Hand-over after the visit to a dealer in greenhouse and nursery equipment. They want a small remote-controlled sprayer robot to sell under their own label, so that growers no longer walk in the mist with a knapsack. They expect 500 a year and repair the machines in their own workshops with ordinary tools.

**Spraying**
- Carries 50 L. Growers overfill, so rate it for 65 kg of liquid.
- Sprays to both sides at 10 bar, at least 4.5 L/min in all, from about 1 m above the ground. It should wet leaves 2.5 m away. The heads are aimed by hand.
- The mix must stay stirred.
- A branch may tug a spray head with 60 N.

**Driving**
- At least 4 km/h.
- With the tank full it climbs a 15% ramp and stays parked there.
- It turns round in a cross aisle 1.3 m wide.
- Ground clearance at least 55 mm.
- It works for one hour on a charge. Their chargers are 48 V, 5 A. Installed motor power is 1000 W in total, the class they will list it in.

**Size**
- At most 1050 mm long, 620 mm wide and 1200 mm high, with the spray heads in any position.
- Under 60 kg empty, so that two people can lift it into a van.

**Handling and safety**
- A red latching stop button on the machine, and a stop when the radio link is lost.
- A dead machine can be pushed away by hand; expect 400 N on either end.
- The battery comes out without tools.
- The tank drains into the growers' 13 mm hose.

**Surroundings**
- Wet aisles, pesticide and fertiliser, up to 40 °C, and a rinse with a garden hose after work.

**Cost**
- They can live with 1,900 euro ex works. Above that, growers stay with the knapsack.

**Design reasoning**

**What a full tank does to the wheels**

I allow 50 kg for the empty machine. With 65 kg of liquid that is 115 kg, or 1,128 N on the ground. The aisle decides the steering. A wheelbase of 414 mm with 35° of steering lock sweeps a circle of about 2 m, and I have 1.3 m. So the wheels stay fixed and the two sides run at different speeds. The machine then turns on the spot, and the scrubbing sizes the drive.

With a track of 426 mm and a sideways scrub coefficient of 0.6, each wheel must push 0.6 × 282 × 207/213 = 164 N. At a tyre radius of 145 mm that is 24 N m. The 15% ramp is easier: 167 N of slope and about 90 N of rolling drag come to 9 N m a wheel.

One motor a side would need a chain between the axles, running in mud and pesticide. I use four wheel motors of 200 W. A fifth of the same power drives the pump, which makes the 1000 W.

**One gearbox for four corners**

The motor gives 0.7 N m at 2,700 rpm. Two spur stages, 13 to 72 and 12 to 66 teeth, make 30.5 to 1. At 92% efficiency the wheel gets 19.6 N m rated, and 35 N m at the drivers' limit of 1.8 times rated current. Speed is 88.6 rpm, or 4.8 km/h. A worm of the same ratio at 60% would peak at 23 N m, too little for the turn, and could stop a dead machine from being pushed. A planetary set would do the work, but it needs ring gears and many more wheels. The cost aim settles it for spur gears.

The housing has no hand: the same unit is turned end for end at the other corners. One casting tool then serves 2,000 housings a year. On two corners the countershaft hangs low, but hardly lower than the motor bracket, so this costs less than 1 mm of ground clearance.

With no suspension, the machine will sometimes stand on two wheels. That puts 564 N on each, with 338 N sideways at the ground. The wheel's middle is 80.5 mm from the inner bearing, and the bearings are 45.5 mm apart. The outer one takes (564 × 80.5 + 338 × 145)/45.5 = 2.1 kN, and about 2.4 kN with the tooth force. A 6004 is good for 5.0 kN static.

The motors lie end to end, with 54 mm between their end faces. All four wheels need brakes: on a wet film with a coefficient of 0.3, two wheels hold 169 N against the ramp's 167. Two capped brakes, each 39 mm long, do not fit in 54 mm. One capped brake of 2 N m and one flat brake of 0.7 N m, 11 mm thick, do. Each has a latching hand release, so a dead machine rolls.

**A frame that resists twist**

The two-wheel case bends each hanging motor bracket with 338 × 248 + 564 × 91 = 135 N m at its top. The 6.35 mm plate is 175 mm wide there, which gives about 115 MPa in S235. Two gussets carry the moment out toward the rail's outer wall.

The rails are 40 × 40 × 2 square tube. As closed sections they see 135,000/(2 × 38² × 2) = 23 MPa of shear, and about 55 beside the 22 mm cable hole. The tank's weight adds only about 9 MPa of bending. The battery leads and rear motor leads run inside them, out of the wet.

At 500 a year the flat steel parts are laser-cut, and folded where needed. Stamping tools would not pay. The bumpers are 16 × 1.5 tube, with bar welded into the leg ends so that the bolts do not flatten them.

**A tank that moves**

The tank is rotomoulded HDPE with a 4.5 mm wall. A blow-moulding tool costs too much at this volume. A sump 212 mm wide hangs between the rails, which lowers the liquid and gives the suction strainer a deep spot. The 50 L mark stands 74 mm below the roof.

Polyethylene shrinks unevenly and grows with heat: 324 mm between bolt rows × 30 K × 0.00015 is 1.5 mm. So the rear is clamped, and the front rides on shoulder screws in slots with 5 mm of travel each way. The pump's bracket is screwed to the tank through upright slots that take the moulding's scatter, while its leg carries the weight to the deck on a rubber foot.

**Ten bar at one metre**

The pump is a bought triplex plunger unit, 8 L/min at 10 bar, or 133 W of hydraulic power from a 200 W motor. Each head has seven 0.5 mm jets and passes 2.65 L/min. The 2.7 L/min left over spills through the regulator down into the sump and stirs it. Pressure tubes are polyamide, rated 17 bar at 60 °C. Polyurethane, at 6 bar, serves only the suction and return.

Two aluminium posts, 22 × 3, carry the heads. A 60 N tug acts 714 mm above the clamp, and 42.8 N m over 753 mm³ is 57 MPa. A crossbar ties the posts together.

**Power, and keeping it dry**

Spraying on the level takes about 450 W by estimate. A 48 V, 12 Ah lithium pack holds 576 Wh. Lead-acid of that size weighs about 16 kg and would push the machine past 60 kg. The pack slides onto a sealed plug in a box at the tail, behind a door with two toggle latches.

Peak current is 4 × 9.5 + 10.6 = 49 A, behind a 60 A fuse. Drivers, contactor and control board sit in a welded tub at the nose, with foam seals, grommets and one-way drains. A vacuum-formed ASA cover closes it; an injection tool would not pay. The stop button's contact feeds the contactor, the relays, the brakes and both drivers' enable inputs. Pressing it cuts drives and pump and drops the brakes.

**Building and mending it**

The frame is welded and powder-coated, then takes the electrics and the deck. The tank is fitted with its inserts and pick-up on the bench, lowered in and bolted from below. The cover follows. Gearmotors are built and greased on the bench, pushed through the brackets from outside and screwed on. Bumpers, pump, mast, battery and wheels come last. With its wheel off, a drive comes out after four screws and one plug, with a 21 mm spanner and a 5 mm hex key; the held brake handles will add a link to unhook.

**Against the brief**

- Liquid: the 50 L are met at the top mark. At 65 kg the brackets see 115 MPa against 235; their welds and the rail wall above them are still to be worked out for repeated load.
- Spray: 5.3 L/min against 4.5, at 10 bar from 1,003 mm, met by calculation. The 2.5 m reach and the stirring are to be tested.
- Aiming: met, each head swivels 30° each way by hand on a friction ball.
- Branch tug: the post holds, at 57 MPa against a yield of 240, and the nozzle's neck at about 123 against 210. Whether the head keeps its aim is to be tested.
- Speed: 4.8 km/h against 4, met.
- Ramp: the climb is met, 9 N m needed against 19.6. Staying parked is missed: the brakes together hold 164 N m at the wheels against 24, but a brake whose lever was left latched holds nothing. The held handles must cure that.
- Turning: about 1.06 m swept against 1.3, met. It takes 24 N m a wheel, above the rated 19.6 but under the peak of 35, so turns must be short; the motors' heating at 40 °C has to be calculated first.
- Clearance: 65 mm under the lowest drives against 55, met.
- One hour: 576/450 = 1.3 h on level, firm ground; to be tested on soft soil and with many turns.
- Charger and power: 1000 W, met. The 48 V socket fits, but its self-resetting 5 A fuse holds less than 5 A at 40 °C and must be enlarged, with socket and wire to suit.
- Size: about 945 mm long, 552 wide and 1,060 high with the heads at their worst angle, against 1,050, 620 and 1,200, met.
- Mass: 50 kg by estimate against 60; to be weighed.
- Stop button: met. The radio stop relies on the receiver's fail-safe and is to be tested.
- Pushing: the bumper's leg holds, with about 91 MPa at 400 N, and at most 130 at its bolt hole, against 235. The latching levers free all four brakes by hand; for the held handles that must replace them, the hand force is still to be worked out.
- Battery without tools and 13 mm drain: met, by two hand latches and a 13 mm barb.
- Heat: the pressure tubes have margin, 17 bar at 60 °C against 10, but the drivers' temperature in the closed tub needs a sum. Rinsing and chemicals are to be tested.
- Cost: not costed; it must be priced against 1,900 euro before release. The single gearbox, spur gears, cut sheet, formed cover and rotomoulded tank serve it.

I accept some weak spots. The cover slides out only when the front bumper is off, and the small fuses are under it. The wheels have no encoders, so the operator corrects drift. A released brake stays released until someone turns its lever back, so a careless user could park on a slope without brakes. That one I do not accept: before I release the machine for building, the latching levers must give way to a sprung handle at each end that frees all four brakes only while it is held. Its hand force and its added cost have to be worked out. The model still has the latching levers and does not yet have the held handles or their links. The pump's plug loop hangs about 50 mm behind the rear bumper and the latch levers about 5 mm, so both can be knocked. That stays open: the loop must be led inside the bumper, and the bumper moved out past the levers. A full machine at full speed carries 104 J, which will bend a bumper; four bolts change it, and at the rear the pump's plug is parted first.

design.py (build123d, millimetres) builds the pieces and their assembly, and ends with product, the parts list, where each made piece names the folder of its shop programs. Its other words: bodies: what moves as one, the first standing still; joins: how the copies of a body hold; joints: a tree, each at 0 in the pose drawn; couples: gears, screws, belts and cables; followers: pushed along until they touch; rolls: how it runs on the floor; cables: drawn only; order: each copy with the way it comes from, and how far; show: about six seconds of the product at work; along: threaded on before the wire is fixed; carries: the load of its use; yearly: how many are made in a year; spec: the ratings, loads, sizes and flows of such a product; drives: what moves each axis; tools: tool points with their payload. Part 1 of 5:

FILE: design.py
"""Remote-controlled 50 L sprayer: four geared wheel drives, skid steered. The nose points to -y, the left side is +x."""
import functools
import math

from build123d import *


# ---- Stance
AXLE_Z, HALF_BASE, HALF_TRACK = 145, 207, 213
CORNERS = [(1, -1), (-1, -1), (1, 1), (-1, 1)]  # (side, end): front left, front right, rear left, rear right
CORNER_NAMES = ["front left", "front right", "rear left", "rear right"]
WHEEL_SPIN = [-20, 20, 60, 40]
CAPPED, FLAT_BRAKED = [1, 2], [0, 3]  # the motors with a brake in a cap, and those with a flat one
SIDES = (1, -1)
CLEAR = {3: 3.4, 4: 4.5, 5: 5.5, 6: 6.6, 8: 9}
PITCH = {3: 0.5, 4: 0.7, 5: 0.8, 6: 1, 8: 1.25, 14: 2}

# ---- Frame
THIN, SHEET, THICK, PLATE, BEND_K = 1.21, 1.9, 3.04, 6.35, 0.38
RAIL, RAIL_WALL, RAIL_R, RAIL_X, RAIL_Z = 40, 2, 3, 135, 268
RAIL_IN, RAIL_OUT = RAIL_X - RAIL / 2, RAIL_X + RAIL / 2
RAIL_LOW, RAIL_TOP = RAIL_Z - RAIL / 2, RAIL_Z + RAIL / 2
NOSE_Y, TAIL_Y, PLUG_GRIP, PLUG_T, PLUG_RIBS = -370, 398, 0.06, 2, (-8, -5, -2)
RAIL_PORT_Y, RAIL_PORT_D, LEAD_X = -205, 22, 6 - RAIL_X  # the leads from the tail run inside the rails
RAIL_DRAIN = (NOSE_Y + 6, 5)  # y, diameter
RIVET_NUTS, RIVET_NUT_SINK = {4: (6, 9), 6: (9, 12)}, 0.5  # hole, length as set; flush in the rails' walls
CLINCH = {3: (4.2, 6.3, 1.5), 4: (5.4, 7.9, 2)}  # hole, body, height; behind the deck's sheet
CROSS_W, CROSS_H, CROSS_Y, CROSS_WELL_D = 30, 20, 162, 20
TANK_HOLE, CROSS_HOLE, TANK_SLOT = 10, 11, (13, 20, 5)  # the tank is clamped at the rear; its front slides 5 each way in slots, for the moulding's scatter and for heat
SHOULDER_SCREW, SLIDE_WASHER = (10, 25, 13, 16, 7), (10.1, 20, 2.5)  # shoulder's diameter and length, thread's length, head's diameter and height
LEAD_D, LEAD_HOLE, LEAD_Z, LEAD_Y = 7, 12, 258, (CROSS_Y - 8.5, CROSS_Y + 8.5)  # a rear motor's lead and a battery lead enter each rail
DECK_TOP, DECK_HALF, DECK_FRONT, DECK_EAVE = RAIL_TOP + SHEET, 153, -202, 1.5
DECK_SCREWS = [(RAIL_X - 8, 283), (RAIL_X + 8, 283)]
TAB_W, UPSTAND_H, TANK_TAB_H, TANK_TAB_Y = 14, 19, 13, -137
NOSE_PLATE_TOP, BULKHEAD_Y = 326, -194  # with the tray, the rails and the deck's upstands they make a tub under the cover
TRAY_Z, TRAY_FRONT, TRAY_BACK, TRAY_SIDE_H, TRAY_BACK_H, APRON_ANGLE, CORNER_GAP = 230, -356, -CROSS_Y - CROSS_W / 2, 24, 46, 55, 0.5
BOX_Z, BOX_FRONT, DOOR_Y = 213, 179, 445
DOOR_BAND, DOOR_SEAL_T, DOOR_GAP = 6, 4, 2.8  # a frame in the box's mouth, on which the door's foam is squeezed by 30%
BOX_BACK, BOX_INSIDE, BOX_MIDDLE = DOOR_Y - DOOR_GAP, RAIL_IN - THIN, (BOX_Z + THIN + RAIL_TOP) / 2
DRAIN_HOLE = 6  # one-way drains in the floors of tray and battery box
TRAY_DRAINS, BOX_DRAINS = [(100, -344), (-100, -344), (-70.5, -190)], [(s * 100, y) for s in SIDES for y in (191, 430)]
BRACKET_OUT, BRACKET_MOTOR_R, BRACKET_AXLE_R, BRACKET_BORE = 125, 69, 67, 113
GUSSET, GUSSET_AT = (25, 40, 4), (-45, 85)  # reach, height, nose; places along a bracket
BUMPER_D, BUMPER_WALL, BUMPER_R, BUMPER_RISE, BUMPER_LEG, BUMPER_HOLES = 16, 1.5, 36, 103, 115, (70, 100)
BUMPER_Y, BUMPER_Z = {-1: -425, 1: 450}, RAIL_LOW - BUMPER_D / 2
BUMPER_CORE = (12.7, 55)  # bar in each leg's end, on which the bolts draw
RIVET_HOLE = 3.2
BUMPER_BOLT_Y = [BUMPER_Y[end] - end * h for end in (-1, 1) for h in BUMPER_HOLES]
HINGE_X, HINGE_W, HINGE_LEAF, HINGE_T, HINGE_D, HINGE_HOLE = 75, 26, 16, 1.2, 4.4, (7, 12)
HINGE_Y, HINGE_Z = DOOR_Y + SHEET + HINGE_D / 2, BOX_Z - HINGE_D / 2
LATCH_X, LATCH_W, LATCH_PIVOT_Z, LATCH_HOLES_Z, KEEPER_Y, KEEPER_HOLES_Y = 76, 15, 278, (264, 254), 446, (434, 426)

# ---- Blue cover and control panel
COVER_HALF, COVER_FRONT, COVER_BACK, COVER_LOW, COVER_TOP = 156, -381, -192, 290, 349
COVER_WALL, COVER_DRAFT, COVER_R, BROW_Z, BROW_Y = 2, 3, 5, 333, -330
COVER_SCREW_Y, COVER_SCREW_H = (-349, -207), 9
COVER_WASHER, WASHER_SQUEEZE = (4.2, 7.6, 1.5), 0.15  # rubber, for the formed wall's scatter
COVER_TRIM = 14  # its back is trimmed off and closed by the bulkhead; it slides out forward when the front bumper is off
COVER_SEAL, COVER_SEAL_GAP, COVER_SQUEEZE = (7, 6), 2, 1.8  # width and thickness; the foam is squeezed by a quarter of its width
NOSE_SEAL, NOSE_SEAL_EDGE = (8, 6), (0.8, -2.2)  # width and thickness; its edge from the cover's side, at foot and top. The cover's front squeezes it by 25 to 32%
SCOOP_Z, SCOOP_FRONT, SCOOP_BACK = 341, -366, -312
SCOOPS = [(-20, 20, -50, 50), (92, 104, 86, 138), (-104, -92, -138, -86)]  # x at the front, x at the back
PANEL_W, PANEL_H, PANEL_Z, PANEL_SCREW = 216, 54, 286, (102, 21)
PANEL_SEAL_T, PANEL_GAP = 2, 1.4  # foam, squeezed by 30%
PANEL_STACK = 2 * THICK + PANEL_GAP
PANEL_Y = NOSE_Y - PANEL_STACK
SOCKET_X, SWITCH_X, STOP_X, FLANGE_PITCH, SOCKET_D, SWITCH_CUT, STOP_D = -70, -52, 66, 26, 12, (10, 18), 22
TETHER_AT = (-RAIL_X, -12)  # the screw in the nose plate that holds the socket's cap
DISPLAY, DISPLAY_SCREW, AERIAL_AT, AERIAL_D, AERIAL_HOLE = (52, 27), (34, 21), (84, 11), 2, 4

# ---- Gearmotor
MOTOR_OFFSET, MOTOR_DIP, MOTOR_D, MOTOR_SPIGOT, MOTOR_BOLT_R = 40, 15, 110, 30, 36
MOTOR_FLANGE_U, MOTOR_CAN_U, MOTOR_END_U, MOTOR_TAIL_U, MOTOR_SHAFT = -11, -78, -98, -106, 10
BRAKE_L, BRAKE_D, BRAKE_TIP_D, FLAT_BRAKE, BRAKE_BOLT_R, BRAKE_FOOT, BRAKE_DISC = 39, 98, 76, (71, 11), 30.5, 6, (48, 3)
BRAKE_FLUTES, BRAKE_CLOCKING = 18, [120, 0, 240, 240]  # each brake is turned so that its release lever looks to the nearer end
RELEASE_ANGLE, RELEASE_SWING, RELEASE_Z, RELEASE_ARM, RELEASE_RING_R, RELEASE_R = 105, 30, -6.2, (6, 2), 18, 55.5  # arm: width, thickness; its tip passes the bracket
MOTOR_SOCKET_U, MOTOR_SOCKET, MOTOR_PLUG = -89, (12, 8), (14, 14)  # diameter, length: the socket lies sunk in the shield, and passes the bracket
MOTOR_CLOCKING = [90, -90, 0, 0]  # the front motors' sockets look up, the rear ones' forward
MODULE_1, MODULE_2, PINION_1, WHEEL_1, PINION_2, WHEEL_2, SHIFT, BACKLASH = 0.8, 1.25, 13, 72, 12, 66, 0.35, 0.06
RATIO = WHEEL_1 / PINION_1 * WHEEL_2 / PINION_2
CENTRES_1, CENTRES_2 = MODULE_1 * (PINION_1 + WHEEL_1) / 2, MODULE_2 * (PINION_2 + WHEEL_2) / 2
COUNTER_ANGLE = math.degrees(math.acos((CENTRES_2**2 + MOTOR_OFFSET**2 - CENTRES_1**2) / (2 * CENTRES_2 * MOTOR_OFFSET)))


def polar(r, angle, about=(0, 0)):
    return (about[0] + r * math.cos(math.radians(angle)), about[1] + r * math.sin(math.radians(angle)))


def slope(angle):
    return math.tan(math.radians(angle))


AXLE_AT, MOTOR_AT, COUNTER_AT = (0, 0), (MOTOR_OFFSET, 0), polar(CENTRES_2, COUNTER_ANGLE)
GEAR_PLATE_T, GASKET_T, GEAR_PLATE_R = 9.53, 0.5, 58
JOINT_U, ROOF_U, CASE_WALL, CASE_DRAFT = GEAR_PLATE_T + GASKET_T, 33, 4, 2
CASE_R, CASE_COUNTER_R, RIB_R, RIB_U, SEAM_U, SEAM_STEP = 49, 36.5, 5.5, 32, 25, 0.5
RIB_SCREWS = [polar(CASE_R + 2, 125), polar(CASE_R + 2, -125), (MOTOR_OFFSET / 2, -CASE_R - 2), polar(CASE_R + 2, -45, MOTOR_AT),
              polar(CASE_COUNTER_R + 2, 40, COUNTER_AT), polar(CASE_COUNTER_R + 2, 110, COUNTER_AT)]
RIB_DOWELS = [polar(CASE_R + 2, 180), polar(CASE_R + 2, 15, MOTOR_AT)]
DOWEL_D, DOWEL_L, LONG_DOWEL_L, DOWEL_TOP, SINK_D = 4, 16, 24, 19, 2.24 * 6  # the long dowel also clocks the drive on its bracket
MOUNT_SCREWS = [polar(58, a) for a in (103, 153, -153, -103)]
MOTOR_SCREWS = [polar(MOTOR_BOLT_R, a, MOTOR_AT) for a in (45, 135, 225, 315)]
WHEEL_1_U, WHEEL_1_W, WHEEL_2_U, WHEEL_2_W, WHEEL_2_HUB = 10.5, 8, 19.5, 12, 32
WEB_HOLES, WEB_HOLE_R, WEB_HOLE_D = 6, 26.5, 15
BIG, INBOARD, SMALL = (20, 42, 12), (17, 35, 10), (10, 22, 6)  # bearings 6004, 6003 and 6900: bore, outside, width
BIG_SEAT, INBOARD_SEAT, SMALL_SEAT = (size[1] + 0.01 for size in (BIG, INBOARD, SMALL))  # H7: the bearings are tight on their shafts and slide into their seats
COUNTER_FLOAT, INBOARD_FLOAT = 0.3, 0.5  # the countershaft has end float; the 6004 locates the axle, and the 6003 floats in the gear plate
BEARING_A_U, BEARING_B_U, SEAL_U, SEAL, NOSE_D, COUNTER_BOSS = 2.5, 47, 60.5, (28, 40, 7), 54, (32, 43)
NOSE_U = SEAL_U + SEAL[2] + 0.5
SEAL_STOP_D, SEAL_MOUTH, LIP_LEAD_IN = 34, (1.2, 30), (25.2, 3)  # to DIN 3760: the shoulder's bore; the seat's lead-in (length, angle); the shaft's (from this diameter, length)
ABUTMENT_D, GREASE_CLEAR = 25, 1.5
BORE_CLIP, SHAFT_CLIP = (44.5, 1.85), (19, 1.3)  # grooves to DIN 472 and DIN 471: diameter, width
POCKET_RELIEF = (19, 0.5)
SEAT_D, COLLAR_D, COUNTER_SEAT_D, COUNTER_COLLAR_D, SLIP, TIGHT = 20, SEAL[0], 12, 12.4, 0.02, 0.01
SHOULDER_U, THRUST_T, HUB_L, SHAFT_END_U, AXLE_THREAD, THREAD_RELIEF = 69, 3, 30, 124, 14, (11, 3.15)
HUB_U = SHOULDER_U + THRUST_T
SEAT_END_U = HUB_U + HUB_L - 2  # short of the hub's face, so that the nut always clamps the hub
KEY, COUNTER_KEY = (6, 25, 3.5, 2.8), (4, 8, 2.5, 1.8)  # DIN 6885: width, length, depth in the shaft, depth in the hub
GEAR_KEY_U, HUB_KEY_U, COUNTER_KEY_U = 33.5, HUB_U + 13.5, 14.2
KEYS = [(GEAR_KEY_U, 0), (HUB_KEY_U, 0), (HUB_KEY_U, 180)]  # u, angle: the aluminium hub takes two

# ---- Wheel; z runs outward from its middle plane
TYRE_R, TYRE_HALF, TREAD_DEPTH, TREAD_PITCHES = 145, 45, 5.5, 18
BEAD_R, BEAD_HALF, FLANGE_R, RIM_FACE, RIM_RING_R, RIM_STEP = 50.4, 27, 68.5, 34, 56, 30  # rim 2.10 x 4 to ETRTO
BARREL_R, DISH_R, DISH_Z, SPOKE_T, HUB_R, NUT_WELL_R, RIM_DRAFT, BEAD_LEAD_IN = 46, 24, 22, 9, 18, 17, 3, 0.8
HUB_Z = BRACKET_OUT + HUB_U - HALF_TRACK
RING_T, RING_BORE, RING_BOLT_R, RING_BOSS_R, RING_BOLT_ANGLE = PLATE, 66, 42.5, 5.5, 9  # split rim
VALVE_ANGLE, VALVE_Z, VALVE_SLOT, VALVE_TIP = 70, -8, 9, (34, 32)  # a bent valve that stands in a window, with room for a chuck of 22 mm
WINDOW = [(55, 4), (40, 24), (27, 62), (25.5, 82), (28, 103), (40, 118), (55, 114)]  # radius and angle round one window

# ---- Tank
TANK_HALF, TANK_FRONT, TANK_BACK, TANK_TOP, TANK_WALL, TANK_R, TANK_FILLET = 228, -332, 268, 560, 4.5, 12, 3
TANK_FLOOR, CHIN_Z, CHIN_EDGE_Z, SHOULDER_Z, CROWN_HALF = DECK_TOP, 353, 385, 538, 200
CORE_HALF, CORE_FRONT, HIP_Z, WAIST_Z = 150, -186, 334, 412
SUMP_HALF, SUMP_Y, SUMP_Z, SUMP_R = 106, 141, 186, 10
CROWN_FRONT, CROWN_BACK, CROWN_BACK_HALF, NOSE_TOP_Z, TAIL_TOP_Z = -207, 205, 180, 508, 528
NOSE_HALF, TAIL_HALF, FLANK_FRONT, FLANK_BACK = 195, 192, -284, 236
RECESS, BACK_RECESS, PARTING_ANGLE = 5, 2, 12  # the mould opens across its corners, so that nose, tail and both sides draw
GROOVE_DEPTH, BLEND_R = 2, 7  # the roof's grooves lie across the mould's pull
SIDE_PANELS = [[(-263, 403), (-263, 458), (-156, 509), (22, 511), (-51, 353), (-130, 353), (-172, 403)],
               [(54, 513), (176, 513), (176, 392), (95, 356), (-19, 356)]]
FRONT_PANEL = [(-156, 390), (156, 390), (156, 481), (-156, 481)]
BACK_PANELS = [[(-124, 492), (124, 492), (90, 368), (-90, 368)], [(176, 505), (148, 505), (100, 330), (176, 336)]]
GROOVES = [(162, -170, -78), (118, -170, -100), (72, -170, -128), (162, 35, 150), (118, 70, 165), (72, 105, 170)]  # x, from y, to y
GROOVE_W, BOSS_R, BOSS_H, NOTCH = 24, 20, 2, (203, 205, 420, 478)  # notch: x, y, from z, to z
LEVEL_MARKS = [(-62, 319), (-48, 368), (-30, 407), (-12, 447), (5, 486)]  # y, z: where it holds 10, 20, 30, 40 and 50 L
NECK_Y, COLLAR, ROOF_PAD_Y = -4, (94, 1.5), 150  # radius, height: the collar sheds what is spilt
NECK_Z = TANK_TOP + COLLAR[1]
NECK_D, NECK_ROOT_R, NECK_H, NECK_EDGE_R, FILLER_D = 130, 62.5, 20, 1.5, 110  # moulded with the tank
NECK_PITCH, NECK_TURNS, NECK_CREST, NECK_LEAD_IN, FLANK_ANGLE = 6, 1.5, 1.4, 8, 30  # a buttress thread
NECK_TOP = NECK_Z + NECK_H
TANK_BOLT_X, PUMP_BOLT_X, PUMP_BOLT_Z = 80, 66, (408, 462)
INSERTS = {8: (12, 13.5), 6: (9, 10.5), 4: (7, 6)}  # knurl's diameter, length: set hot into blind pockets, behind which the wall is closed
POCKET_UNDER, POCKET_DEEPER = 0.5, 1.5  # each pocket is moulded so much narrower than its insert's knurl, and so much deeper than the insert
WALL_FLANGE = (15, 1)  # the steel always bears on the insert, so that no screw draws one out: the pump's inserts have a flange that spans the bracket's slot
LAMP_INSERT_Z, INSERT_THINNING = (398, 496), 0.2
PORT_X, PORT_Y, RETURN_X, BYPASS_Z, DRAIN_AT = -128, 232, -84, 508, (60, 30)
SUCTION_AIM, SUCTION_PAD = (-66, 40, 201), (3, 10, 35)  # the port's pad (height, depth, flank angle) is tilted, so that a straight pipe reaches this point of the sump
TAIL_SLOPE = math.degrees(math.atan2(TANK_TOP - TAIL_TOP_Z, TANK_BACK - CROWN_BACK))
PORT_Z = TANK_TOP - (PORT_Y - CROWN_BACK) * slope(TAIL_SLOPE)
PORTS = {"Suction": (22, 2), "Return": (14, 2), "Drain": (18, 7.5)}  # thread and height of each spin-welded boss
PORT_L, PORT_WALL, PORT_PITCH, FITTING_L, PORT_SEAL_T, PORT_SQUEEZE = 12, 3, 1.5, 11, 2, 0.3
STRAINER, COCK_BORE, COCK_BALL, COCK_L, COCK_NECK, COCK_REACH = (19, 30), 10, (18, 18), 54, 24, 62  # ball: diameter, depth
BASKET_LIP, BASKET_SEAT, LID_SEAL_T, LID_SQUEEZE = 1.5, (115, 2.5), 3, 0.8  # the basket hangs below the rim on which the lid seals
LID_R, LID_WALL, LID_SKIRT, LID_DISH_R, LID_DISH, LID_GROOVE, LID_RIBS, LID_RIB_R, VENT_D = 72, 3, 21, 50, 8, (57, 61, 1), 24, 74, 8  # the dish ends above the thread
LID_CROWN_R, LID_STEP, LID_GRIP_WALL = 67, 5, 2  # the ribbed grip stands off the threaded skirt
LID_PLAY, LID_LEAD_IN, LID_RELIEF, LID_THREAD_W = 0.5, 3, (5.5, 6), 3.15  # it is on in one and a half turns
LID_BORE_R, LID_ROOT_R = NECK_ROOT_R + LID_PLAY, NECK_D / 2 + LID_PLAY
LID_Z = NECK_TOP + LID_SEAL_T - LID_SQUEEZE

# ---- Pump and plumbing
PUMP_Y, PUMP_D, PUMP_LOW, PUMP_BAND_Z, PUMP_HEAD_Z, PUMP_TOP = 360, 112, 335, 385, 485, 566
PUMP_FOOT_Y, PUMP_FOOT_X, HEAD_HALF = PUMP_Y - 58, 22, (46, 38)
HAT_WEB, HAT_HALF, HAT_H = 80, 77, 86
HAT_SLOT, HAT_WASHER = (8.5, 14), (6.4, 17, 3)  # upright slots take the tank's scatter
LEG_X, LEG_W, LEG_FOOT = -19, 30, 26  # the bracket's leg stands free on the deck, on a rubber foot
LEG_PAD, LEG_HOLE = (18, 20), (6, 16)  # the foot's diameter and height; its hole's diameter, and reach from the leg's back
BYPASS_AT, BYPASS_BEND = (-24, -47), 20  # the spill's mouth, from the pump's axis, and the bend of its soft tube
LINE_Y, LINE_Z, ELBOW_X, REGULATOR_X, REGULATOR_LEAN, REGULATOR_END, TEE_X = 378, 522, -112, 86, 17, 128, 191
TEE_RUN, TEE_BRANCH, ELBOW_RISE, GAUGE_Z, PLUG_Z, VALVES_X = 25, 24, 30, 526, 556, (-21, 0, 21)
TUBE, SUCTION, DIP_TUBE, DROP_TUBE = (8, 5), (12, 8), (12, 10), (10, 7)  # outside, bore
DIP_L, DIP_SOCKET = 360, (16, 12.1, 8)  # the rigid pick-up pipe, and its sockets: outside, bore, depth
CARTRIDGE_L, CARTRIDGE_CAP = 11, 4

# ---- Mast
POST_X, POST_Y, POST_D, POST_WALL, POST_LOW = 180, 345, 22, 3, 246
BAR_D, BAR_WALL, BAR_Z, NOZZLE_Z = 25, 1.5, 915, 1003
BAR_L = 2 * POST_X - POST_D - 0.2
NUT_PLATE = (46, 34)  # in the rail, behind each saddle
SADDLE_W, SADDLE_H, SADDLE_BOLTS, CAP_T, CAP_WALL, CLAMP_GAP = 46, 42, (16.5, 11.5), 11, 5, 1
TEE_WALL, TEE_H, TEE_REACH, TEE_EAR_R, TEE_EAR_T, TEE_GAP, TEE_DRAFT = 2.5, 50, 43, 4.5, 4, 0.4, 1.5
TEE_SCREWS, TEE_DRAIN = [(x, s * y) for x, y in ((19, 20), (38, 19)) for s in SIDES], (37, 2.5)  # drain: place, diameter
BLOCK_W, BLOCK_H, BLOCK_FRONT, BLOCK_BACK, BLOCK_R, SLIT = 30, 28, -25, 44, 2, 1.2
STEM_Y, STEM_D, PINCH_FRONT, PINCH_BACK = 26, 12, -18, 37.5
BALL_X, BALL_R, BALL_NECK_R, AIM, DROOP = 211, 7, 3.2, 30, 7
SHROUD_Z, SHROUD_L, SHROUD_BASE_R, SHROUD_MOUTH_R, SHROUD_LIP_R, SHROUD_WALL, SHROUD_RIBS, SPRAY_THREAD = 18, 33, 29, 35, 40, 2, 18, 30
JET_D, CAP_SEAL = 0.5, (24, 29, 2.5)  # seven jets give 2.65 L/min at 10 bar; the cap squeezes its seal to the shroud's thickness

# ---- Electrics
TRAY_TOP = TRAY_Z + THIN
DRIVER_AT, DRIVER, DRIVER_HOLES = (80, -284), (60, 100, 30), (48, 88)
BOARD_AT, BOARD, BOARD_R, BOARD_HOLES, STANDOFF_H = (0, -315), (94, 68, 1.6), 2, (85, 59), 8
RECEIVER, RECEIVER_AT, MOTOR_PORT_AT = (38, 24, 13), (RAIL_IN, -343, 271), (BRACKET_OUT + MOTOR_SOCKET_U, -266)  # the receiver sits on the left rail, clear of the floor
MODULE_Y, MODULE_PITCH, STUD_Y = -209, 38, (-10, 0)  # each stands on two M3 screws
MODULES = {"Pump relay": (-92, MODULE_Y, 32, 20), "Minus bar": (-52, MODULE_Y, 26, 54), "Converter": (-14, MODULE_Y, 40, 22), "Control fuse": (20, MODULE_Y, 22, 24),
           "Contactor": (54, MODULE_Y, 40, 54), "Precharge relay": (93, MODULE_Y, 30, 20), "Bus fuse": (8, -256, 32, 34)}  # x, y, width, height
BATTERY, DOOR_PAD = (212, 256, 59), (124, 44, 12)  # soft foam, squeezed by 27%
RUNNER, RUNNER_Y, RUNNER_TAPER, RUNNER_PLAY = (12, 240), 436, (4, 20), (0.5, 0.8)  # width, length; play across and in height: the pack hangs by its grooves on two runners, 7 above the floor
GRIP, GRIP_LIP, FUSE, FUSE_X, FUSE_GRIP = (90, 30, 40), (6, 14), (9, 21, 29), 82, 0.04  # the fingers hook behind the lip
FUSE_WELL, CAP_GRIP = (28, 10, 37), 1  # room for two fingers, under a rubber cap
BATTERY_Y, BATTERY_Z = BOX_FRONT + THIN + BATTERY[1] / 2, BOX_MIDDLE - BATTERY[2] / 2
BATTERY_BACK = BATTERY_Y + BATTERY[1] / 2
DOCK_Z, DOCK_D, DOCK_L, DOCK_FLANGE, DOCK_BOOT, DOCK_SCREW = 246, 20, 20, (44, 32, 6), (22, 16), 15  # the battery slides onto this plug, and the door keeps it there
CONNECTOR_AT, CONNECTOR_TURN, CONNECTOR_POLES = (-104, 478, 366), 145, 12
POLE_D, POLE_X, POLE_L = 4.5, 4, 10
BOARD_PLUGS = {"supply": (32, 27), "receiver": (19.5, 27), "left brakes": (8, 27), "precharge": (-2, 27), "contactor": (-12, 27), "pump relay": (-22, 27), "right brakes": (-32, 27),
               "stop": (41, 14), "left driver": (41, -6), "right driver": (-41, -6), "sense": (24, -27), "display": (6, -27), "programmer": (-14, -27)}

UP = (Align.CENTER, Align.CENTER, Align.MIN)
DOWN = (Align.CENTER, Align.CENTER, Align.MAX)
CUT = Mode.SUBTRACT


# ================================================================ Ways of building
def rod(d, start, end, mode=Mode.ADD):
    """A round between two points, joined to the part in hand or cut from it."""
    way = Vector(end) - Vector(start)
    add(Solid.make_cylinder(d / 2, way.length, Plane(start, z_dir=way)), mode=mode)


def block(low, high, mode=Mode.ADD):
    """A block between two corners, joined to the part in hand or cut from it."""
    add(Solid.make_box(*(b - a for a, b in zip(low, high)), Plane(origin=low)), mode=mode)


def turned(*points):
    """A (radius, z) outline revolved about z."""
    with BuildPart() as part:
        with BuildSketch(Plane.XZ):
            with BuildLine():
                Polyline(*points, close=True)
            make_face()
        revolve(axis=Axis.Z)
    return part.part


def outline(points, radius=0):
    """A polygon with rounded corners."""
    with BuildSketch() as sketch:
        with BuildLine():
            Polyline(*points, close=True)
        make_face()
        if radius:
            fillet(sketch.vertices(), radius)
    face = sketch.sketch.face()
    return face if face.normal_at().Z > 0 else -face


def belt(*circles):
    """The outline that a belt takes round circles (centre, radius), listed anticlockwise."""
    ways = []
    for (a, ra), (b, rb) in zip(circles, circles[1:] + circles[:1]):
        ways.append(math.degrees(math.atan2(b[1] - a[1], b[0] - a[0]) - math.acos((ra - rb) / math.dist(a, b))))
    with BuildSketch() as sketch:
        with BuildLine():
            for k, (at, r) in enumerate(circles):
                after, r_after = circles[(k + 1) % len(circles)]
                CenterArc(at, r, ways[k - 1], (ways[k] - ways[k - 1]) % 360)
                Line(polar(r, ways[k], at), polar(r_after, ways[k], after))
        make_face()
    return sketch.sketch.face()


def barbed(r, root, tip):
    """(radius, z) of a hose spigot of radius r, from its tip to its root."""
    crest = tip + math.copysign(5, root - tip)
    return [(r - 0.3, tip), (r + 0.45, crest), (r, crest), (r, root)]


def grid(dx, dy, about=(0, 0)):
    return [(about[0] + sx * dx, about[1] + sy * dy) for sy in SIDES for sx in SIDES]


def facing(at, way, across=None):
    """The place whose z axis points the given way."""
    return Plane(at, x_dir=across, z_dir=way).location


def allowance(angle, t):
    """Length in the flat of a bend whose inside radius is one thickness."""
    return math.radians(abs(angle)) * t * (1 + BEND_K)


def setback(angle, t):
    """From a bend's start to the corner of its outer faces."""
    return 2 * t * slope(abs(angle) / 2)


def folded(flat, t, bends, base=(0, 0)):
    """Sheet of thickness t, folded at bends (from, to, angle); each flange lies to the right of its line."""
    zones, moves, arcs, beyond = [], [], [], []
    for start, end, angle in bends:
        along, width = (Vector(end) - Vector(start)).normalized(), allowance(angle, t)
        out = Vector(along.Y, -along.X)
        a, b = Vector(start) - out * width / 2, Vector(end) - out * width / 2
        zone = Face(Wire.make_polygon([a, a + out * width, b + out * width, b]))
        axis = Axis(a + Vector(0, 0, 2 * t if angle > 0 else -t), -along if angle > 0 else along)
        roots = [e for f in (flat & zone).faces() for e in f.edges() if abs((e.center() - a).dot(out)) < 1e-4]
        arcs.append([Solid.revolve(Face.extrude(e, (0, 0, t)), abs(angle), axis) for e in roots])
        moves.append(Location(axis.position) * Location((0, 0, 0), axis.direction, abs(angle)) * Location(-axis.position - out * width))
        beyond.append([f for f in (flat - zone).faces() if not f.is_inside(base)])
        zones.append(zone)
    tips_first = sorted(range(len(bends)), key=lambda k: sum(f.area for f in beyond[k]))

    def carried(solid, point):
        for k in tips_first:
            if any(f.is_inside(point) for f in beyond[k]):
                solid = solid.moved(moves[k])
        return solid

    solids = [carried(Solid.extrude(f, (0, 0, t)), f.outer_wire().edges().sort_by(SortBy.LENGTH)[-1].center()) for f in (flat - zones).faces()]
    solids += [carried(arc, zone.center()) for zone, group in zip(zones, arcs) for arc in group]
    return solids[0].fuse(*solids[1:]).clean()


def gear_outline(module, teeth, shift):
    """Involute teeth of 20 degrees with round roots; a tooth stands on +x."""
    pressure, pitch_r = math.radians(20), module * teeth / 2
    base_r, tip_r, root_r = pitch_r * math.cos(pressure), pitch_r + module * (1 + shift), pitch_r - module * (1.25 - shift)
    form_r = math.hypot(base_r, max(pitch_r * math.sin(pressure) - module * (1 - shift) / math.sin(pressure), 0))
    thickness = module * (math.pi / 2 + 2 * shift * math.tan(pressure)) - BACKLASH

    def half(r):
        roll = math.acos(min(base_r / r, 1))
        return math.degrees(thickness / 2 / pitch_r + math.tan(pressure) - pressure - math.tan(roll) + roll)

    flank, step, edges = (form_r, (form_r + tip_r) / 2, tip_r), 360 / teeth, []
    for k in range(teeth):
        rising, falling = [polar(r, k * step - half(r)) for r in flank], [polar(r, k * step + half(r)) for r in flank[::-1]]
        root = [falling[2], polar(root_r, (k + 0.5) * step), polar(form_r, (k + 1) * step - half(form_r))]
        edges += [Edge.make_three_point_arc(*p) for p in (rising, [rising[2], polar(tip_r, k * step), falling[0]], falling, root)]
    return Face(Wire(edges))


def meshed(centre, teeth, turn, mate_centre, mate_teeth):
    """How far a mating gear is turned, so that it meshes with one that is turned by turn."""
    way = math.degrees(math.atan2(mate_centre[1] - centre[1], mate_centre[0] - centre[0]))
    return way + 180 + (180 + (way - turn) * teeth) / mate_teeth


# ================================================================ Frame
def rail_holes():
    """(point on the face, way in, diameter, countersunk) with x outward. The right rail is the left one turned over; its spare holes drain it."""
    nuts = [(6, RAIL_X, y) for y in BUMPER_BOLT_Y] + [(4, x, y) for x, y in DECK_SCREWS]
    holes = [((x - RAIL_X, y, s * RAIL / 2), (0, 0, -s), RIVET_NUTS[d][0], True) for d, x, y in nuts for s in SIDES]
    holes += [((RAIL / 2, y, z), (-1, 0, 0), CLEAR[5], False) for y, z in grid(*SADDLE_BOLTS, (POST_Y, 0))]
    holes += [((-RAIL / 2, y, s * (RAIL_Z - LEAD_Z)), (1, 0, 0), LEAD_HOLE, False) for y in LEAD_Y for s in SIDES]  # the cross member closes the upper pair
    holes += [((-RAIL / 4, RAIL_DRAIN[0], s * RAIL / 2), (0, 0, -s), RAIL_DRAIN[1], False) for s in SIDES]  # the deck closes the upper one
    return holes + [((-RAIL / 2, RAIL_PORT_Y, 0), (1, 0, 0), RAIL_PORT_D, False)]


def make_rail():
    with BuildPart() as rail:
        with BuildSketch(Plane.XZ.offset(-TAIL_Y)):
            RectangleRounded(RAIL, RAIL, RAIL_R)
            RectangleRounded(RAIL - 2 * RAIL_WALL, RAIL - 2 * RAIL_WALL, RAIL_R - RAIL_WALL, mode=CUT)
        extrude(amount=TAIL_Y - NOSE_Y)
        for at, way, d, countersunk in rail_holes():
            with Locations(Plane(at, z_dir=-Vector(way))):
                Cylinder(d / 2, RAIL_WALL, align=DOWN, mode=CUT)
                if countersunk:
                    Cone(d / 2, d / 2 + RIVET_NUT_SINK, RIVET_NUT_SINK, align=DOWN, mode=CUT)
    return rail.part


def make_cross_member(slotted):
    with BuildPart() as member:
        with BuildSketch(Plane.YZ):
            RectangleRounded(CROSS_W, CROSS_H, RAIL_R)
            RectangleRounded(CROSS_W - 2 * RAIL_WALL, CROSS_H - 2 * RAIL_WALL, RAIL_R - RAIL_WALL, mode=CUT)
        extrude(amount=RAIL_IN, both=True)
        if slotted:
            with BuildSketch(), GridLocations(2 * TANK_BOLT_X, 1, 2, 1):
                RectangleRounded(*TANK_SLOT)
            extrude(amount=CROSS_H, both=True, mode=CUT)
        else:
            with GridLocations(2 * TANK_BOLT_X, 1, 2, 1):
                Hole(CROSS_HOLE / 2)
                Cylinder(CROSS_WELL_D / 2, CROSS_H, align=DOWN, mode=CUT)  # the bolt's head passes the lower wall
    return member.part


def nut_plate_flat():
    with BuildSketch() as flat:
        RectangleRounded(*NUT_PLATE, 2)
    return flat.sketch.face()


def make_nut_plate():
    with BuildPart() as plate:
        extrude(nut_plate_flat(), PLATE, dir=(0, 0, 1))
        with Locations(*grid(*SADDLE_BOLTS)):
            Hole(5 / 2)
    return plate.part


def bracket_flat():
    """The axle is at the origin, +x points to the nearer end of the robot."""
    motor, top = polar(MOTOR_OFFSET, -MOTOR_DIP), RAIL_LOW - AXLE_Z
    with BuildSketch() as flat:
        add(belt(((0, 0), BRACKET_AXLE_R), (motor, BRACKET_MOTOR_R), ((motor[0], 2 * top), BRACKET_MOTOR_R), ((0, 2 * top), BRACKET_AXLE_R)))
        split(bisect_by=Plane.XZ.offset(-top), keep=Keep.TOP)
        with Locations(motor):
            Circle(BRACKET_BORE / 2, mode=CUT)
    return flat.sketch.face()


*BRACKET_TAPS, BRACKET_DOWEL = [Vector(p).rotate(Axis.Z, -MOTOR_DIP) for p in MOUNT_SCREWS + RIB_DOWELS[:1]]
BRACKET_DOWEL_D = DOWEL_D + 0.2


def make_motor_bracket():
    with BuildPart() as bracket:
        extrude(bracket_flat(), PLATE, dir=(0, 0, 1))
        with Locations(*BRACKET_TAPS):
            Hole(6 / 2)
        with Locations(BRACKET_DOWEL):
            Hole(BRACKET_DOWEL_D / 2)
    return bracket.part


def gusset_flat():
    """Carries a bracket's moment to the rail's outer wall; the corner at the origin clears the bracket's weld."""
    reach, high, nose = GUSSET
    return outline([(nose, 0), (reach, 0), (reach, -nose), (nose, -high), (0, -high), (0, -nose)])


def make_gusset():
    with BuildPart() as gusset:
        extrude(gusset_flat(), THICK, dir=(0, 0, 1))
    return gusset.part


def cover_inside(z):
    """Half the cover's inner width at a height."""
    return COVER_HALF - COVER_WALL - (z - COVER_LOW) * slope(COVER_DRAFT)


def panel_windows(play):
    """What the panel's parts need behind it, seen from the front."""
    with BuildSketch() as windows:
        Rectangle(DISPLAY[0] + play, DISPLAY[1] + play)
        with Locations(((SOCKET_X + SWITCH_X) / 2, 0)):
            RectangleRounded(SWITCH_X - SOCKET_X + SOCKET_D + 2, FLANGE_PITCH + 7, 3)
        with Locations((STOP_X, 0)):
            Circle(STOP_D / 2 + 4.5)
        with Locations(*grid(*DISPLAY_SCREW)):
            Circle(CLEAR[3] / 2)
    return windows.sketch


AERIALS = [(s * AERIAL_AT[0], AERIAL_AT[1]) for s in SIDES]


def nose_plate_flat():
    """Closes both rails and the front of the bay; the panel's middle is at the origin."""
    half = [(RAIL_OUT, RAIL_LOW), (RAIL_OUT, RAIL_TOP), *[(cover_inside(z) - 1, z) for z in (RAIL_TOP, NOSE_PLATE_TOP)]]
    with BuildSketch() as flat:
        add(outline([(x, z - PANEL_Z) for x, z in half] + [(-x, z - PANEL_Z) for x, z in half[::-1]], 0.8))
        add(panel_windows(0.6), mode=CUT)
        with Locations(*AERIALS):
            Circle(AERIAL_HOLE / 2, mode=CUT)
    return flat.sketch.face()


def make_nose_plate():
    with BuildPart() as plate:
        extrude(nose_plate_flat(), THICK, dir=(0, 0, 1))
        with Locations(*grid(*PANEL_SCREW)):
            Hole(CLINCH[4][0] / 2)
        with Locations(TETHER_AT):
            Hole(4 / 2)
    return plate.part


def nose_seal_flat():
    """An arch on the nose plate's front, round the panel; its legs lie in the cover's corners."""
    band = NOSE_SEAL[0]
    foot, top = [(cover_inside(z) + edge, z - PANEL_Z) for z, edge in zip((COVER_LOW, NOSE_PLATE_TOP), NOSE_SEAL_EDGE)]
    half = [top, foot, (foot[0] - band, foot[1]), (top[0] - band, top[1] - band)]
    return outline(half + [(-x, z) for x, z in half[::-1]], 1)


def make_nose_seal():
    with BuildPart() as seal:
        extrude(nose_seal_flat(), NOSE_SEAL[1], dir=(0, 0, 1))
    return seal.part


def under_cover(inset):
    """The room between deck and cover, seen along the robot and inset from the cover; x and y are the robot's x and z."""
    top = COVER_TOP - COVER_WALL - inset
    with BuildSketch() as room:
        add(outline([(s * (cover_inside(z) - inset), z) for s, z in ((1, DECK_TOP), (1, top), (-1, top), (-1, DECK_TOP))]))
        fillet(room.vertices().group_by(Axis.Y)[-1], max(COVER_R - COVER_WALL - inset, 2))
    return room.sketch.face()


def bulkhead_flat():
    return under_cover(COVER_SEAL_GAP)


def make_bulkhead():
    with BuildPart() as bulkhead:
        extrude(bulkhead_flat(), SHEET, dir=(0, 0, 1))
    return bulkhead.part


def cover_seal_flat():
    return (under_cover(-COVER_SQUEEZE) - under_cover(COVER_SEAL[0] - COVER_SQUEEZE)).face()


def make_cover_seal():
    with BuildPart() as seal:
        extrude(cover_seal_flat(), COVER_SEAL[1], dir=(0, 0, 1))
    return seal.part


def deck_flat():
    """The deck's blank and its bends: on each side an upstand inside the cover, and a tab that locates the tank."""
    angle = 90 + COVER_DRAFT
    root = cover_inside(RAIL_TOP) - setback(angle, SHEET)
    line, front, tail = root + allowance(angle, SHEET) / 2, NOSE_Y + CORNER_GAP, DOOR_Y + SHEET + DECK_EAVE
    flanges = [(front, BULKHEAD_Y - COVER_SEAL[1], UPSTAND_H), (TANK_TAB_Y - TAB_W / 2, TANK_TAB_Y + TAB_W / 2, TANK_TAB_H)]
    side = [(RAIL_IN + 2, DECK_FRONT), (RAIL_IN + 2, front), (root - 2.5, front), (root - 2.5, TANK_TAB_Y + TAB_W), (DECK_HALF, TANK_TAB_Y + 2 * TAB_W), (DECK_HALF, TAIL_Y), (RAIL_IN, TAIL_Y), (RAIL_IN, tail)]
    with BuildSketch() as flat:
        add(outline(side + [(-x, y) for x, y in side[::-1]], 2))
        RectangleRounded(2 * SUMP_HALF + 12, 2 * SUMP_Y + 12, SUMP_R, mode=CUT)
        for s in SIDES:
            for y0, y1, high in flanges:
                tip = root + allowance(angle, SHEET) + high - 2 * SHEET
                with Locations((s * (root - 8 + tip) / 2, (y0 + y1) / 2)):
                    RectangleRounded(tip - root + 8, y1 - y0, 1.5)
            for d, places in ((6, [(RAIL_X, y) for y in BUMPER_BOLT_Y]), (4, DECK_SCREWS)):
                with Locations(*[(s * x, y) for x, y in places]):
                    Circle(CLEAR[d] / 2, mode=CUT)
            with Locations((s * TANK_BOLT_X, CROSS_Y)):
                Circle(TANK_HOLE / 2, mode=CUT)
            with Locations((s * TANK_BOLT_X, -CROSS_Y)):
                RectangleRounded(*TANK_SLOT, mode=CUT)
    first, last = front - 1, flanges[-1][1] + 1
    return flat.sketch.face(), [((line, first), (line, last), angle), ((-line, last), (-line, first), angle)]


def cover_screw_places():
    """On the cover's outer face, square to it."""
    lean = math.radians(COVER_DRAFT)
    return [Plane((s * (COVER_HALF - COVER_SCREW_H * math.tan(lean)), y, COVER_LOW + COVER_SCREW_H), z_dir=(s * math.cos(lean), 0, math.sin(lean)))
            for s in SIDES for y in COVER_SCREW_Y]


def deck_nut_holes():
    """(point, way in, size) of the holes for the clinch nuts, by what they hold."""
    down = Vector(0, 0, -1)
    return {"cover": [(p.offset(-COVER_WALL).origin - Vector(0, 0, RAIL_TOP), -p.z_dir, 4) for p in cover_screw_places()],
            "keepers": [(Vector(s * LATCH_X, y, SHEET), down, 3) for s in SIDES for y in KEEPER_HOLES_Y]}


def make_deck():
    flat, bends = deck_flat()
    with BuildPart() as deck:
        add(folded(flat, SHEET, bends, (0, TANK_BACK)))
        for at, way, d in sum(deck_nut_holes().values(), []):
            rod(CLINCH[d][0], at - way, at + way * 2 * SHEET, CUT)
    return deck.part

def pan(front, back, side_h, ends):
    """Blank and bends of a pan between the rails. ends: (y, angle, height) of each end wall; the sides close over them, and the corners are welded shut."""
    half, relief, ear = RAIL_IN - setback(90, THIN), 1.5, RAIL_IN - THIN - CORNER_GAP
    floor = [front, back]
    for y, angle, _ in ends:
        floor[y == back] += setback(angle, THIN) * (-1 if y == back else 1)
    y0, y1 = floor[0] + relief, floor[1] - relief * any(e[0] == back for e in ends)
    side_x = lambda height: half + allowance(90, THIN) + height - setback(90, THIN)
    knee, (_, lean, high) = setback(90, THIN) + 1, ends[0]
    nose = [(side_x(h), front - min(h, high) * slope(90 - lean)) for h in sorted({knee, min(high, side_h), side_h})]
    side = [(0, y0), (side_x(knee), y0), *nose, (side_x(side_h), back), *([(side_x(knee), back), (side_x(knee), y1)] if y1 < back else []), (0, y1)]
    bends = []
    with BuildSketch() as flat:
        add(outline([(-half + relief, floor[0]), (half - relief, floor[0]), (half - relief, floor[1]), (-half + relief, floor[1])]))
        for s in SIDES:
            add(outline([(s * x, y) for x, y in side]))
            x = s * (half + allowance(90, THIN) / 2)
            bends.append((*[(x, y0), (x, y1)][::s], 90))
        for y, angle, height in ends:
            s = 1 if y == back else -1
            start, width = floor[s > 0], allowance(angle, THIN)
            tip = start + s * (width + height / math.sin(math.radians(angle)) - setback(angle, THIN))
            wall = [(half - relief, start), (half - relief, start + s * (width + 2)), (ear, start + s * (width + 2)), (ear, tip)]
            add(outline(wall + [(-a, b) for a, b in wall[::-1]]))
            bends.insert(0, (*[(half - relief, start + s * width / 2), (relief - half, start + s * width / 2)][::s], angle))
    return flat.sketch.face(), bends


def up_the_wall(y, way, height):
    """Where a point at that height on a pan's square end wall lies in the blank."""
    return y + way * (allowance(90, THIN) + height - 2 * setback(90, THIN))


TRAY_SCREWS = [p for s in SIDES for p in grid(DRIVER_HOLES[0] / 2, DRIVER_HOLES[1] / 2, (s * DRIVER_AT[0], DRIVER_AT[1]))] + \
              [(x, y + s * MODULE_PITCH / 2) for x, y, _, _ in MODULES.values() for s in SIDES]
STANDOFFS = grid(BOARD_HOLES[0] / 2, BOARD_HOLES[1] / 2, BOARD_AT)
STANDOFF_D = 4.2


def tray_flat():
    blank, bends = pan(TRAY_FRONT, TRAY_BACK, TRAY_SIDE_H, [(TRAY_FRONT, APRON_ANGLE, (TRAY_FRONT - NOSE_Y) * slope(APRON_ANGLE)), (TRAY_BACK, 90, TRAY_BACK_H)])
    with BuildSketch() as flat:
        add(blank)
        with Locations(*TRAY_SCREWS):
            Circle(CLEAR[3] / 2, mode=CUT)
        with Locations(*STANDOFFS):
            Circle(STANDOFF_D / 2, mode=CUT)
        with Locations(*[(s * MOTOR_PORT_AT[0], MOTOR_PORT_AT[1]) for s in SIDES]):
            Circle(LEAD_HOLE / 2, mode=CUT)
        with Locations(*TRAY_DRAINS):
            Circle(DRAIN_HOLE / 2, mode=CUT)
    return flat.sketch.face(), bends


def make_tray():
    flat, bends = tray_flat()
    with BuildPart() as tray:
        add(folded(flat, THIN, bends, BOARD_AT))
    return tray.part


HINGE_BOLTS_X = [s * HINGE_X + k * HINGE_HOLE[0] for s in SIDES for k in SIDES]


def dock_holes():
    with BuildSketch() as holes:
        Circle(DOCK_D / 2 + 1)
        with GridLocations(2 * DOCK_SCREW, 1, 2, 1):
            Circle(CLEAR[3] / 2)
    return holes.sketch


def battery_box_flat():
    height = RAIL_TOP - BOX_Z
    blank, bends = pan(BOX_FRONT, BOX_BACK, height, [(BOX_FRONT, 90, height)])
    with BuildSketch() as flat:
        add(blank)
        with Locations((0, up_the_wall(BOX_FRONT, -1, DOCK_Z - BOX_Z))):
            add(dock_holes(), mode=CUT)
        with Locations(*BOX_DRAINS):
            Circle(DRAIN_HOLE / 2, mode=CUT)
        with Locations(*[(x, HINGE_Y - HINGE_HOLE[1]) for x in HINGE_BOLTS_X]):
            Circle(RIVET_HOLE / 2, mode=CUT)
    return flat.sketch.face(), bends


def make_battery_box():
    flat, bends = battery_box_flat()
    with BuildPart() as box:
        add(folded(flat, THIN, bends, (0, BATTERY_Y)))
    return box.part


def plug_seal_flat():
    with BuildSketch() as flat:
        RectangleRounded(*DOCK_FLANGE[:2], 3)
        add(dock_holes(), mode=CUT)
    return flat.sketch.face()


def make_plug_seal():
    with BuildPart() as seal:
        extrude(plug_seal_flat(), PANEL_SEAL_T, dir=(0, 0, 1))
    return seal.part


def runner_flat():
    """Its back, on x = 0, is welded to the box's side; y = 0 is its end at the door."""
    (wide, length), (taper, lead) = RUNNER, RUNNER_TAPER
    return outline([(0, 0), (taper - wide, 0), (-wide, -lead), (-wide, -length), (0, -length)], 1)


def make_runner():
    with BuildPart() as runner:
        extrude(runner_flat(), THICK, dir=(0, 0, 1))
    return runner.part


def band_flat(half, high):
    """A closed band round the box's mouth."""
    with BuildSketch() as flat:
        RectangleRounded(2 * half, high, 1.5)
        RectangleRounded(2 * (half - DOOR_BAND), high - 2 * DOOR_BAND, 2, mode=CUT)
    return flat.sketch.face()


def door_frame_flat():
    return band_flat(BOX_INSIDE, RAIL_TOP - BOX_Z - THIN)


def make_door_frame():
    with BuildPart() as frame:
        extrude(door_frame_flat(), SHEET, dir=(0, 0, 1))
    return frame.part


DOOR_LOW, DOOR_TOP = BOX_Z + 0.5, RAIL_TOP - 0.5  # it shuts under the deck's eave


def door_seal_flat():
    return band_flat(RAIL_IN - 0.5, DOOR_TOP - DOOR_LOW)


def make_door_seal():
    with BuildPart() as seal:
        extrude(door_seal_flat(), DOOR_SEAL_T, dir=(0, 0, 1))
    return seal.part


DOOR_RIVETS = [(x, HINGE_Z + HINGE_HOLE[1]) for x in HINGE_BOLTS_X] + [(s * LATCH_X, z) for s in SIDES for z in LATCH_HOLES_Z]


def door_flat():
    with BuildSketch() as flat:
        add(outline([(-RAIL_IN, DOOR_LOW), (RAIL_IN, DOOR_LOW), (RAIL_IN, DOOR_TOP), (-RAIL_IN, DOOR_TOP)], 2))
        with Locations(*DOOR_RIVETS):
            Circle(RIVET_HOLE / 2, mode=CUT)
    return flat.sketch.face()


def make_battery_door():
    with BuildPart() as door:
        extrude(door_flat(), SHEET, dir=(0, 0, 1))
    return door.part


def make_bumper():
    """Its legs lie on z = 0 and point to +y; the loop stands up at y = 0."""
    half = [(RAIL_X, BUMPER_LEG, 0), (RAIL_X, 0, 0), (RAIL_X, 0, BUMPER_RISE)]
    with BuildPart() as bumper:
        with BuildLine():
            FilletPolyline(*half, *[(-x, y, z) for x, y, z in half[::-1]], radius=BUMPER_R)
        with BuildSketch(Plane(half[0], z_dir=(0, -1, 0))):
            Circle(BUMPER_D / 2)
            Circle(BUMPER_D / 2 - BUMPER_WALL, mode=CUT)
        sweep()
        with Locations(*[(s * RAIL_X, y) for s in SIDES for y in BUMPER_HOLES]):
            Cylinder(CLEAR[6] / 2, 2 * BUMPER_D, mode=CUT)
    return bumper.part


def make_bumper_core():
    d, length = BUMPER_CORE
    with BuildPart() as core:
        rod(d, (0, BUMPER_LEG - length, 0), (0, BUMPER_LEG, 0))
        with Locations(*[(0, y) for y in BUMPER_HOLES]):
            Hole(CLEAR[6] / 2)
    return core.part


# ================================================================ Blue cover and panel
def cover_body(inset, low):
    """The cover as a solid before its back is trimmed, inset from its outer faces, down to z = low."""
    lean, brow = slope(COVER_DRAFT), math.atan2(COVER_TOP - BROW_Z, BROW_Y - COVER_FRONT)
    grow = (COVER_LOW - low) * lean - inset
    with BuildPart() as body:
        with BuildSketch(Plane.XY.offset(low)):
            with Locations((0, (COVER_FRONT + COVER_BACK + COVER_TRIM) / 2)):
                Rectangle(2 * (COVER_HALF + grow), COVER_BACK + COVER_TRIM - COVER_FRONT + 2 * grow)
        extrude(amount=COVER_TOP - inset - low, taper=COVER_DRAFT)
        split(bisect_by=Plane((0, COVER_FRONT, BROW_Z), z_dir=(0, -math.sin(brow), math.cos(brow))).offset(-inset), keep=Keep.BOTTOM)
        fillet([e for e in body.edges() if e.center().Z > low + 1], COVER_R - inset)
        for x0, x1, x2, x3 in SCOOPS:
            with BuildSketch(Plane.XY.offset(SCOOP_Z - inset)):
                add(outline([(x0, SCOOP_FRONT), (x1, SCOOP_FRONT), (x3, SCOOP_BACK), (x2, SCOOP_BACK)], 4))
                if inset:
                    offset(amount=inset * slope(22.5))
            extrude(amount=COVER_TOP - SCOOP_Z + 2, taper=-45, mode=CUT)
    return body.part


NOTCH_HALF, NOTCH_TOP, NOTCH_R = PANEL_W / 2 + 1, PANEL_Z + PANEL_H / 2 + 1, 2


def make_cover():
    with BuildPart() as cover:
        add(cover_body(0, COVER_LOW))
        add(cover_body(COVER_WALL, COVER_LOW - 1), mode=CUT)
        with BuildSketch(Plane.XZ.offset(-COVER_FRONT - 10)):
            with Locations((0, COVER_LOW)):
                RectangleRounded(2 * NOTCH_HALF, 2 * (NOTCH_TOP - COVER_LOW), NOTCH_R)
        extrude(amount=20, mode=CUT)
        split(bisect_by=Plane.XZ.offset(-COVER_BACK), keep=Keep.TOP)
        with Locations(*cover_screw_places()):
            Cylinder(CLEAR[4] / 2, 4 * COVER_WALL, mode=CUT)
    return cover.part


PANEL_TAPS = [(x, s * FLANGE_PITCH / 2) for x in (SOCKET_X, SWITCH_X) for s in SIDES]


def panel_flat():
    with BuildSketch() as flat:
        RectangleRounded(PANEL_W, PANEL_H, 3)
        Rectangle(DISPLAY[0] + 0.6, DISPLAY[1] + 0.6, mode=CUT)
        with Locations((SWITCH_X, 0)):
            Rectangle(SWITCH_CUT[0] + 0.4, SWITCH_CUT[1] + 0.4, mode=CUT)
        for d, places in ((CLEAR[4], grid(*PANEL_SCREW)), (CLEAR[3], grid(*DISPLAY_SCREW)), (AERIAL_HOLE, AERIALS), (SOCKET_D + 0.4, [(SOCKET_X, 0)]), (STOP_D + 0.3, [(STOP_X, 0)])):
            with Locations(*places):
                Circle(d / 2, mode=CUT)
    return flat.sketch.face()


def make_panel():
    with BuildPart() as panel:
        extrude(panel_flat(), THICK, dir=(0, 0, 1))
        with Locations(*PANEL_TAPS):
            Hole(3 / 2)
    return panel.part


def panel_seal_flat():
    """It also closes round the display's bezel and the aerials' grommets."""
    with BuildSketch() as flat:
        RectangleRounded(PANEL_W, PANEL_H, 3)
        add(panel_windows(0), mode=CUT)
        for d, places in ((CLEAR[4], grid(*PANEL_SCREW)), (AERIAL_HOLE, AERIALS)):
            with Locations(*places):
                Circle(d / 2, mode=CUT)
    return flat.sketch.face()


def make_panel_seal():
    with BuildPart() as seal:
        extrude(panel_seal_flat(), PANEL_SEAL_T, dir=(0, 0, 1))
    return seal.part


# ================================================================ Gearmotor
def case_outline(grow=0, motor_r=CASE_R):
    return belt((AXLE_AT, CASE_R + grow), (MOTOR_AT, motor_r + grow), (COUNTER_AT, CASE_COUNTER_R + grow))


def gear_plate_flat():
    with BuildSketch() as flat:
        add(belt((AXLE_AT, CASE_R + 1), (MOTOR_AT, GEAR_PLATE_R), (COUNTER_AT, CASE_COUNTER_R + 1)))
        with Locations(*RIB_SCREWS, RIB_DOWELS[0]):
            Circle(RIB_R + 1.5)
        for x, y in MOUNT_SCREWS:  # ears
            add(belt(((0.75 * x, 0.75 * y), 11), ((x, y), 7)))
    return flat.sketch.face()


def bearing_pocket(face_u, way, depth):
    """Seat of a countershaft bearing, relieved so that only its outer ring touches the floor."""
    r = SMALL_SEAT / 2
    points = [(0, 0), (r + 0.5, 0), (r, 0.5), (r, depth), (POCKET_RELIEF[0] / 2, depth), (POCKET_RELIEF[0] / 2, depth + POCKET_RELIEF[1]), (0, depth + POCKET_RELIEF[1])]
    return Pos(*COUNTER_AT) * turned(*[(a, face_u + way * b) for a, b in points])


def make_gear_plate():
    with BuildPart() as plate:
        extrude(gear_plate_flat(), GEAR_PLATE_T, dir=(0, 0, 1))
        add(bearing_pocket(GEAR_PLATE_T, -1, SMALL[2]), mode=CUT)
        rod(INBOARD_SEAT, (0, 0, BEARING_A_U - INBOARD_FLOAT), (0, 0, GEAR_PLATE_T), CUT)
        lead_in(INBOARD_SEAT, GEAR_PLATE_T, -1)
        for d, places in ((MOTOR_SPIGOT, [MOTOR_AT]), (5, RIB_SCREWS), (CLEAR[6], MOUNT_SCREWS), (DOWEL_D, RIB_DOWELS)):
            with Locations(*places):
                Hole(d / 2)
        with Locations(*[(*p, GEAR_PLATE_T) for p in MOTOR_SCREWS]):
            CounterSinkHole(CLEAR[6] / 2, SINK_D / 2, counter_sink_angle=90)
    return plate.part


def gasket_flat():
    with BuildSketch() as flat:
        add(case_outline())
        with Locations(*RIB_SCREWS, *RIB_DOWELS):
            Circle(RIB_R + 0.5)
        add(case_outline(-CASE_WALL), mode=CUT)
        with Locations(*RIB_SCREWS, *RIB_DOWELS):
            Circle(CLEAR[5] / 2, mode=CUT)
    return flat.sketch.face()


def make_gasket():
    with BuildPart() as gasket:
        extrude(gasket_flat(), GASKET_T, dir=(0, 0, 1))
    return gasket.part


def housing_outside(stock=0):
    """The gear housing's cast outside, with stock on its joint face and its nose."""
    lean, top = slope(CASE_DRAFT), ROOF_U + CASE_WALL
    with BuildPart() as body:
        for low, high, step in ((JOINT_U - stock, SEAM_U, 0), (SEAM_U, top, SEAM_STEP)):
            extrude(Pos(0, 0, low) * case_outline((JOINT_U - low) * lean - step), high - low, dir=(0, 0, 1), taper=CASE_DRAFT)
        fillet(body.edges().group_by(Axis.Z)[-1], 3)
        with Locations(*[(*p, JOINT_U - stock) for p in RIB_SCREWS + RIB_DOWELS]):
            Cone(RIB_R + stock * lean, RIB_R - (RIB_U - JOINT_U) * lean, RIB_U - JOINT_U + stock, align=UP)
        with Locations(*[(*p, RIB_U) for p in RIB_SCREWS]):
            Cone(4.6, 4.6 + 6 * lean, 6, align=UP, mode=CUT)
        add(turned((0, ROOF_U), (NOSE_D / 2 + 4, ROOF_U), (NOSE_D / 2 + 4, top), (NOSE_D / 2, top + 4), (NOSE_D / 2 - 1.3, NOSE_U - 9), (NOSE_D / 2 - 2.5, NOSE_U + stock), (0, NOSE_U + stock)))
        with Locations((*COUNTER_AT, top - 1)):
            Cone(COUNTER_BOSS[0] / 2, COUNTER_BOSS[0] / 2 - 1.5, COUNTER_BOSS[1] - top + 1, align=UP)
    return body.part


def housing_room(stock=0):
    with BuildPart() as room:
        extrude(Pos(0, 0, JOINT_U - stock) * case_outline(stock * slope(CASE_DRAFT) - CASE_WALL), ROOF_U - JOINT_U + stock, dir=(0, 0, 1), taper=CASE_DRAFT)
        fillet(room.edges().group_by(Axis.Z)[-1], 1.2)
    return room.part


DOWEL_DEPTH = 10


def make_gear_housing():
    seat, groove, floor = BIG_SEAT / 2, BEARING_B_U - BORE_CLIP[1], BEARING_B_U + BIG[2]
    stop, seal, (mouth, angle) = SEAL_STOP_D / 2, SEAL[1] / 2, SEAL_MOUTH
    with BuildPart() as housing:
        add(housing_outside())
        add(housing_room(1), mode=CUT)
        with BuildSketch(Plane.XZ):  # bearing bore, circlip groove, shoulder, and seal seat with its lead-in
            add(outline([(0, ROOF_U), (seat + 0.5, ROOF_U), (seat, ROOF_U + 0.5), (seat, groove), (BORE_CLIP[0] / 2, groove), (BORE_CLIP[0] / 2, BEARING_B_U),
                         (seat, BEARING_B_U), (seat, floor), (stop, floor), (stop, SEAL_U), (seal, SEAL_U), (seal, NOSE_U - mouth), (seal + mouth * slope(angle), NOSE_U), (0, NOSE_U)]))
        revolve(axis=Axis.Z, mode=CUT)
        add(bearing_pocket(ROOF_U, 1, SMALL[2] + COUNTER_FLOAT), mode=CUT)
        with Locations(*RIB_SCREWS):
            Hole(CLEAR[5] / 2)
        with Locations(*[(*p, JOINT_U) for p in RIB_DOWELS]):
            Cylinder((DOWEL_D + SLIP) / 2, DOWEL_DEPTH + 2, align=UP, mode=CUT)
    return housing.part
